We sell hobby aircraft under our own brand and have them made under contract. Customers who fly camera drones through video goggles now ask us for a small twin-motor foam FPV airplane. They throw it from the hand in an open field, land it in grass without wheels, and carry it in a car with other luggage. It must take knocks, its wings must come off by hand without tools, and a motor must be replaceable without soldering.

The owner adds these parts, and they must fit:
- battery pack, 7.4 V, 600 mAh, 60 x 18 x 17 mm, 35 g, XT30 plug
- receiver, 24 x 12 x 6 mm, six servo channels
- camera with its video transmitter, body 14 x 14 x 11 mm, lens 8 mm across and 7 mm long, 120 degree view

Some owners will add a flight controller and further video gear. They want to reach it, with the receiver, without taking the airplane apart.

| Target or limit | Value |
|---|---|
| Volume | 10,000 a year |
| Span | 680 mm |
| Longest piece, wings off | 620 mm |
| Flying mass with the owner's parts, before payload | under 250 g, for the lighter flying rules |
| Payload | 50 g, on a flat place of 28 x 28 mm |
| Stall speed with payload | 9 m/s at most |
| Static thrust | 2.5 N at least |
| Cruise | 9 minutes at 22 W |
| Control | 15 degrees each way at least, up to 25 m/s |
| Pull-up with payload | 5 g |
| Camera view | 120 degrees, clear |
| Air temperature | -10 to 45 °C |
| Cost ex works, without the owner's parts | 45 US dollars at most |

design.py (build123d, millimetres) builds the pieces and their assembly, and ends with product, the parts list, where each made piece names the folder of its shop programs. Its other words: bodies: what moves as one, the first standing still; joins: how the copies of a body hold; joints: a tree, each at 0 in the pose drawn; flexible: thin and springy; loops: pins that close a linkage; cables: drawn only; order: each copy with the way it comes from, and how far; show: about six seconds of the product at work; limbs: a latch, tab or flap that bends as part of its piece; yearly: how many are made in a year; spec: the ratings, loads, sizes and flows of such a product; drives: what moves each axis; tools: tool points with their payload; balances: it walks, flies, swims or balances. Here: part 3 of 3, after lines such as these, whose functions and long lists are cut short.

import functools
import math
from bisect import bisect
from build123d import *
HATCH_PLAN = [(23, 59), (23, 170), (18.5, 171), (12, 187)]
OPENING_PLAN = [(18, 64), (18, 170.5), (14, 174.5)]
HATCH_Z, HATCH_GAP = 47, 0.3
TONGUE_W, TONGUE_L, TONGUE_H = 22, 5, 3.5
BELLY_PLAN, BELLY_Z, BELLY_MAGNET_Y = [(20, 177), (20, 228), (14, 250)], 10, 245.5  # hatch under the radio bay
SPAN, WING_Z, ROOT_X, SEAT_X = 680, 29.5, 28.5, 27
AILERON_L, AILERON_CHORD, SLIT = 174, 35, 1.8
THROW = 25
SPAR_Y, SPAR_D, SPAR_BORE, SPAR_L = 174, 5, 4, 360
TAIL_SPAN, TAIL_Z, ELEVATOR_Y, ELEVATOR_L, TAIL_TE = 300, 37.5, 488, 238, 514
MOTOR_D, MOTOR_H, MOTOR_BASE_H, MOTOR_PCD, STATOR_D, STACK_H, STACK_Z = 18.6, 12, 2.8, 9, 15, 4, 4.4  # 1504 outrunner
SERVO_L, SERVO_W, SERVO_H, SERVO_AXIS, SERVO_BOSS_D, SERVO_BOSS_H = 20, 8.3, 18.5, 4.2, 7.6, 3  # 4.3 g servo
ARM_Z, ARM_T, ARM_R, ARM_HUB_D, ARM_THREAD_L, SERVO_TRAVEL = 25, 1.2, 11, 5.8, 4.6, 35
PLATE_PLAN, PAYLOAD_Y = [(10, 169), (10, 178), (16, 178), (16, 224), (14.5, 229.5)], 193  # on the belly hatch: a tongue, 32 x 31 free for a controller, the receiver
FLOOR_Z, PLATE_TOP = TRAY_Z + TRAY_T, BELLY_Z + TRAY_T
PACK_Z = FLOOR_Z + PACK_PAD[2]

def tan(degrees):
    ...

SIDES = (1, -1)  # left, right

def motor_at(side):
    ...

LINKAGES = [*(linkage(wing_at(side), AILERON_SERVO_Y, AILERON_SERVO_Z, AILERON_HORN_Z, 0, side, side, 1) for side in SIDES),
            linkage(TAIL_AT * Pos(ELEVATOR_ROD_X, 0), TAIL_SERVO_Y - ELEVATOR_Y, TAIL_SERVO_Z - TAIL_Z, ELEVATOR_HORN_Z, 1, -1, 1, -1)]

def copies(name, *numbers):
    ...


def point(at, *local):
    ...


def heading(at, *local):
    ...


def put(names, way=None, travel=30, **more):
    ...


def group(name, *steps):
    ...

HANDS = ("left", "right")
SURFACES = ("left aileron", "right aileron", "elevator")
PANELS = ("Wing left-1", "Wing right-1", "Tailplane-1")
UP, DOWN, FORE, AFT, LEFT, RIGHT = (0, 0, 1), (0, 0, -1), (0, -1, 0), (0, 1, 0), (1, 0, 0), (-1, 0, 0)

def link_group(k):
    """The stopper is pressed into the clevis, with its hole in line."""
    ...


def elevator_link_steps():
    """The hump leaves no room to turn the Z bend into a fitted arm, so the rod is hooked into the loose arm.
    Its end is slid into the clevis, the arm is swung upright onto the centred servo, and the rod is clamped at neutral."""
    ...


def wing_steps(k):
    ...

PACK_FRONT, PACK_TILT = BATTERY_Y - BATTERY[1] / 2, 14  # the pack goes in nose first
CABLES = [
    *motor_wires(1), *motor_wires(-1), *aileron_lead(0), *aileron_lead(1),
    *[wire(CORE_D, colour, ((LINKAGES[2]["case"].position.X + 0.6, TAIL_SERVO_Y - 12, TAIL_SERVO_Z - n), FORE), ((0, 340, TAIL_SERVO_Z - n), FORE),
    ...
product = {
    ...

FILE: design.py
    "joins": [
        # the foam takes contact cement, or cyanoacrylate over primer; servos take hot melt and the warm camera silicone glue, which peel off; tapes stick by themselves
        *[[name, "Fuselage right-1", "glue"] for name in ("Fuselage left-1", "Fin-1", "Tray-1", "Keel rod-1", "Nut plate-1", "Magnet-1", "Magnet-4", "Wing socket-2", "Servo case-3", "Camera-1")],
        *[[name, "Fuselage left-1", "glue"] for name in ("Fin-1", "Tray-1", "Wing socket-1")],
        *[[name, f"Wing {hand}-1", "glue"] for n, hand in enumerate(HANDS, 1)
          for name in (f"Root fitting {hand}-1", f"Motor mount {hand}-1", f"Spar sleeve-{n}", f"Wing stiffener-{n}", f"Servo case-{n}", f"Horn-{n}",
                       f"Motor tape {hand}-1", f"Servo tape {hand}-1")],
        *[[name, "Tailplane-1", "glue"] for name in ("Tail stiffener-1", "Elevator joiner-1", "Horn-3")],
        *[[f"Root fitting {hand}-1", f"Wing socket-{n}", "snap"] for n, hand in enumerate(HANDS, 1)],
        ["Magnet-2", "Hatch-1", "glue"], ["Magnet-2", "Magnet-1", "magnet"],
        ["Magnet-3", "Belly hatch-1", "glue"], ["Magnet-3", "Magnet-4", "magnet"], ["Radio plate-1", "Belly hatch-1", "glue"],
        ["Insert-1", "Nut plate-1", "press"],  # knurled, and melted in
        *[[f"Rod stopper-{n}", f"Clevis-{n}", "press"] for n in (1, 2, 3)],
        *[[name, "ESC board-1", "solder"] for name in ("Motor socket-1", "Motor socket-2", "Supply plug-1")], ["Signal potting-1", "ESC board-1", "glue"],
        ["Antenna-1", "Radio plate-1", "glue"], ["Receiver tape-1", "Radio plate-1", "glue"], ["Receiver-1", "Receiver tape-1", "glue"],
        ["Video antenna-1", "Camera-1", "glue"],  # plugged on, and locked with a dab of glue
        ["Battery pad-1", "Tray-1", "glue"],
        *[["Battery strap-1", name, "tie"] for name in ("Battery-1", "Tray-1")],  # drawn tight and closed on its hooks
        ["Balance plug-1", "Tray-1", "rests"],  # it hangs on the pack's short lead
        # plugs are held by their spring contacts and come out by hand
        ["Battery plug-1", "Supply plug-1", "press"], *[[f"Motor plug-{n}", f"Motor socket-{n}", "press"] for n in (1, 2)],
        *[[f"Servo plug-{n}", "Receiver-1", "press"] for n in range(1, 7)],
        # thread locker
        *[[f"Motor screw-{n}", f"Motor base-{(n + 3) // 4}", "glue"] for n in range(1, 9)], *[[f"Tray screw-{n}", f"Standoff-{n}", "glue"] for n in range(1, 5)],
        *[[f"Clamp screw-{n}", f"Rod stopper-{n}", "glue"] for n in (1, 2, 3)],
    ],
    "joints": [
        *[{"name": f"{hand} propeller", "type": "hinge", "on": "airframe", "moves": f"{hand} rotor", "at": point(motor_at(side), 0, 0, MOTOR_H / 2), "axis": [0, side, 0]}
          for hand, side in zip(HANDS, SIDES)],
        *[{"name": f"{name} servo", "type": "hinge", "on": "airframe", "moves": f"{name} arm", "at": point(at["arm"], 0, 0, SERVO_H + 1.5),
           "axis": heading(at["hinge"], 1, 0, 0), "range": [-SERVO_TRAVEL, SERVO_TRAVEL]} for name, at in zip(SURFACES, LINKAGES)],
        *[{"name": f"{name} link", "type": "hinge", "on": f"{name} arm", "moves": f"{name} rod", "at": point(at["rod"], 0, 0, 0), "axis": heading(at["hinge"], 1, 0, 0)}
          for name, at in zip(SURFACES, LINKAGES)],
    ],
    "limbs": [{"name": name, "of": of, "box": [[-length / 2, 0, -10], [length / 2, AILERON_CHORD + 5, 10]], "range": [-THROW, THROW], "with": carried,
               "at": point(at["hinge"], 0, 0, 0), "axis": heading(at["hinge"], 1, 0, 0)}
              for name, of, at, length, carried in zip(SURFACES, PANELS, LINKAGES, (AILERON_L, AILERON_L, ELEVATOR_L), (["Horn-1"], ["Horn-2"], ["Horn-3", "Elevator joiner-1"]))],
    "loops": [{"between": [f"{name} rod", name], "at": point(at["clevis"], 0, 0, 0), "axis": heading(at["hinge"], 1, 0, 0)} for name, at in zip(SURFACES, LINKAGES)],
    "drives": [
        *[{"joint": f"{hand} propeller", "by": [f"Motor stator-{n}", f"Motor bell-{n}"], "rated": 0.015, "peak": 0.025, "speed": 120000} for n, hand in enumerate(HANDS, 1)],
        *[{"joint": f"{name} servo", "by": [f"Servo case-{n}", f"Servo output-{n}"], "rated": 0.02, "peak": 0.06, "speed": 600} for n, name in enumerate(SURFACES, 1)],
    ],
    "tools": [{"on": "Radio plate-1", "at": [0, PAYLOAD_Y, PLATE_TOP], "payload_kg": 0.05}],  # a flight controller and further video gear, taped on the plate
    "balances": True,  # it flies; on the ground it lies on its belly and one wing tip
    "cables": CABLES,
    "order": [
        group("tray", put("Tray-1"), put(copies("Standoff", 1, 2, 3, 4), UP, 10), put(copies("Tray screw", 1, 2, 3, 4), DOWN, 10), put("Battery pad-1", UP),
              put("Battery strap-1", in_place="threaded")),  # the strap stays open until the pack is in
        group("tail nut", put("Nut plate-1"), put("Insert-1", UP, 10)),
        group("left half", put("Fuselage left-1"), put("Wing socket-1", RIGHT, 40)),
        # the servo's lead is laid into the open half
        put("Fuselage right-1"), put("Wing socket-2", LEFT, 40), put("@tray", LEFT, 40), put("@tail nut", LEFT), put(["Servo case-3", "Servo output-3"], RIGHT),
        put(["Keel rod-1", "Magnet-1", "Magnet-4", "Fin-1"], LEFT), put("@left half", LEFT, 40),
        group("ESC", put("ESC board-1"), put([*copies("Motor socket", 1, 2), "Supply plug-1"], UP, 10), put("Signal potting-1", in_place="poured")),
        put("@ESC", path=[[0, 0, 2.5], [0, -3, 0], [0, 0, 1.5], [0, -10, 0], [0, 0, 50]]), put(copies("Board screw", 1, 2, 3, 4), UP, 50),
        group("tailplane", put("Tailplane-1"), put(["Tail stiffener-1", "Elevator joiner-1"], DOWN, 15), put("Horn-3", UP)),
        put("@tailplane", RIGHT, TAIL_SPAN / 2 + 35), put("Tail sleeve-1", DOWN), put("Tail washer-1", DOWN), put("Tail screw-1", DOWN, 40),
        link_group(2), *elevator_link_steps(),
        put("Spar-1", LEFT, SPAR_L / 2 + 40), *wing_steps(0), *wing_steps(1), put(copies("Motor plug", 1, 2), UP, 50),
        # the owner's camera comes in through the top hatch, and its lead is laid along the wall to the belly opening
        group("camera", put("Camera-1"), put("Video antenna-1", AFT, 10)),
        put("@camera", path=[[0, OPENING_PLAN[0][1] + 2, 0], [0, 0, 50]]),
        group("belly hatch", put("Belly hatch-1"), put(["Magnet-3", "Radio plate-1"], UP, 10), put(["Antenna-1", "Receiver tape-1"], UP, 10), put("Receiver-1", UP, 10),
              *[put(f"Servo plug-{n}", UP, 20) for n in range(1, 7)]),
        put("@belly hatch", path=[[0, 9, -1], [0, 0, -40]], turn={"at": [0, BELLY_PLAN[0][1], BELLY_Z], "axis": list(LEFT), "angle": -12}),
        put(["Propeller left-1", "Propeller right-1"], FORE, 10), put(copies("Propeller screw", 1, 2, 3, 4), FORE, 15),
        # the airplane is built and packed without a pack; the pilot does the rest before each flight, and plugs up last
        put("Balance plug-1", path=[[0, 0, 3], [-4, 14, 0], [0, 0, 50]]),  # it comes in on the pack's lead
        put("Battery-1", path=[[0, 0, 1], [0, 30, 30 * tan(PACK_TILT)], [0, 0, 50]], turn={"at": [0, PACK_FRONT, PACK_Z], "axis": list(LEFT), "angle": PACK_TILT}),
        put("Battery plug-1", UP, 40),
        group("hatch", put("Hatch-1"), put("Magnet-2", DOWN, 10)),
        put("@hatch", path=[[0, TONGUE_L + 2, 0], [0, 0, 30]], turn={"at": [0, HATCH_PLAN[0][1], HATCH_Z + TONGUE_H], "axis": list(LEFT), "angle": 8}),
    ],
    "show": [
        {"move": {"left propeller": 360, "right propeller": 360}, "seconds": 1},
        *[{"move": {"left propeller": 360 + 720 * n, "right propeller": 360 + 720 * n, "left aileron servo": roll, "right aileron servo": -roll, "elevator servo": pitch}, "seconds": 1, "steady": True}
          for n, (roll, pitch) in enumerate(((SERVO_TRAVEL, 0), (-SERVO_TRAVEL, 0), (0, SERVO_TRAVEL), (0, -SERVO_TRAVEL), (0, 0)), 1)],
    ],
    "spec": {"size": [SPAN, 550, None], "volts": 7.4, "rpm": 20000, "use": "outdoor", "celsius": [-10, 45],
             "watts": 22, "run_hours": 0.15,  # in cruise; full throttle takes 80 W
             "grams": 200},
}
